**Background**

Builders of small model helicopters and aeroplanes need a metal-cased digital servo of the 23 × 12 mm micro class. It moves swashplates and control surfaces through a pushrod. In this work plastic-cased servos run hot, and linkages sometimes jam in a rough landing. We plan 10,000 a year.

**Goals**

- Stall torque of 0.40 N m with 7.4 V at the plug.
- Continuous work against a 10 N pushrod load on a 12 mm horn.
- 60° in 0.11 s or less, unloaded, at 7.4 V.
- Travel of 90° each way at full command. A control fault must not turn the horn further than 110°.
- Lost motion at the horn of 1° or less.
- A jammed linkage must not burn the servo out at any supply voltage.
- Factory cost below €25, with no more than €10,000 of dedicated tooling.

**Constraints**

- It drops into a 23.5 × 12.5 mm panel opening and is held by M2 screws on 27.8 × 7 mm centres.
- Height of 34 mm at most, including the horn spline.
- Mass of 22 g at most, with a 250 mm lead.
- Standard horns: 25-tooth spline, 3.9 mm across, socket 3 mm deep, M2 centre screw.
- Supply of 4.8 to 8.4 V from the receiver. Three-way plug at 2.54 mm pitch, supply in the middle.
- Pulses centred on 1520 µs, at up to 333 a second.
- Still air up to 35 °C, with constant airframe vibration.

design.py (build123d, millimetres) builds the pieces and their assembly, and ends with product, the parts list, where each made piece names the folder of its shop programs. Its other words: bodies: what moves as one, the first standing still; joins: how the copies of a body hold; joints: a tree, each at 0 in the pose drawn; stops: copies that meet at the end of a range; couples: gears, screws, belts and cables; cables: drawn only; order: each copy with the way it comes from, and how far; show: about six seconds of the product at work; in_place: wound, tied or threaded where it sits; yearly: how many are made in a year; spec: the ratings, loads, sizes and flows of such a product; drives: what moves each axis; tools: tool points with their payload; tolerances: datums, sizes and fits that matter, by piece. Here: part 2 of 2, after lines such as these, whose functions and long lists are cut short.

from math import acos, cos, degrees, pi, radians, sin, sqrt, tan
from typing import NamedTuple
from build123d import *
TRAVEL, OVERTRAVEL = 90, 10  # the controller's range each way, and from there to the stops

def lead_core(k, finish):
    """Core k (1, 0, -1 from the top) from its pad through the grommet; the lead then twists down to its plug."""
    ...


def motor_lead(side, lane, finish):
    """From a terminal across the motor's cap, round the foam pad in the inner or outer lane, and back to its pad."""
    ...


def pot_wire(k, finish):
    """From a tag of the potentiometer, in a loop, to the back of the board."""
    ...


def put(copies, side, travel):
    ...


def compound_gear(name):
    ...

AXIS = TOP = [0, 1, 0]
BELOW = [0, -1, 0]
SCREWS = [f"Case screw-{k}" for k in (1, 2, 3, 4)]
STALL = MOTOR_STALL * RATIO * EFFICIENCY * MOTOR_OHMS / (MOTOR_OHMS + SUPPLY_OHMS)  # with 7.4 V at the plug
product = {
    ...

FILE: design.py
    # Supply: 4.8 to 8.4 V from the receiver through the plug, red (+) and brown (ground), up to 1.3 A stalled.
    # Logic: 3.3 V, 15 mA, from the regulator U2, for the controller U1 and the potentiometer.
    # Command: yellow core, pulses of 1520 +- 500 us at up to 333 Hz, through R1 to U1's capture input.
    # Motor: red and blue leads from the bridge Q1 to Q4 (5 A); Q5 and Q6 interlock its halves, and both gate lines high brake.
    # R6 and R7 limit the high sides' gate current, so that a gate line which is low stays low.
    # Sensor: potentiometer, three wires (3.3 V, wiper, ground) to U1's converter.
    # U1 is programmed at TP1; its firmware (position loop, 15 us of coasting at each change,
    # the drive cut back to the rated current after 0.6 s of blockage) isn't written
    # There is no holding brake, fan or stop button: taking the supply away stops the drive.
    "cables": [
        lead_core(1, "#8a5648 plastic"), lead_core(0, "#d8433f plastic"), lead_core(-1, "#e8b820 plastic"),
        motor_lead(1, 0, "#c22a45 plastic"), motor_lead(-1, 1, "#3f7fbf plastic"),
        pot_wire(-1, "#c22a45 plastic"), pot_wire(0, "#e8b820 plastic"), pot_wire(1, "#8a5648 plastic"),
    ],
    # The gear cover lies open side up, so that each gear goes onto an axle that already stands.
    "order": [
        {"put": ["Gear cover-1"]},
        put(["Upper bearing inner ring-1", "Upper bearing outer ring-1"], BELOW, 13),
        put(["Gear pin-1"], BELOW, 11),
        put(["Output gear-1"], BELOW, 16),
        put(["Shim-3"], BELOW, 11),
        compound_gear("Third"), put(["@third gear"], BELOW, 14),
        put(["Shim-2"], BELOW, 9),
        compound_gear("Second"), put(["@second gear"], BELOW, 11),
        compound_gear("First"), put(["@first gear"], BELOW, 9),
        put(["Shim-1"], BELOW, 7),
        {"group": "middle", "steps": [
            {"put": ["Middle case-1"]},
            put(["Lower bearing outer ring-1", "Lower bearing inner ring-1"], TOP, 4)]},
        put(["@middle"], BELOW, 7),
        {"group": "motor", "steps": [{"put": ["Motor can-1", "Motor cap-1", "Motor rotor-1"]}, put(["Motor pinion-1"], TOP, 3)]},
        put(["@motor"], BELOW, 15),
        put(["Potentiometer body-1", "Potentiometer rotor-1"], BELOW, 11),
        put(["Control board-1"], BELOW, 6),
        put(["Grommet-1"], BELOW, 5),  # threaded on the lead before that is soldered
        {"put": ["Potting-1"], "in_place": "poured"},
        {"group": "bottom", "steps": [{"put": ["Bottom cover-1"]}, put(["Foam pad-1"], TOP, 6)]},
        put(["@bottom"], BELOW, 6),
        put(SCREWS, BELOW, 20),
        put(["Plug-1"], [0, 0, 1], 5),  # it comes crimped on the lead
    ],
    "show": [{"move": {"output": angle}, "seconds": seconds}
             for angle, seconds in ((60, 1), (-60, 1.4), (TRAVEL, 1.4), (-TRAVEL, 1.4), (0, 0.8))],
    "spec": {
        "grams": 19,
        "volts": 7.4,
        "loads": [{"joint": "output", "newton_metres": round(STALL - 0.005, 2)}],
    },
}
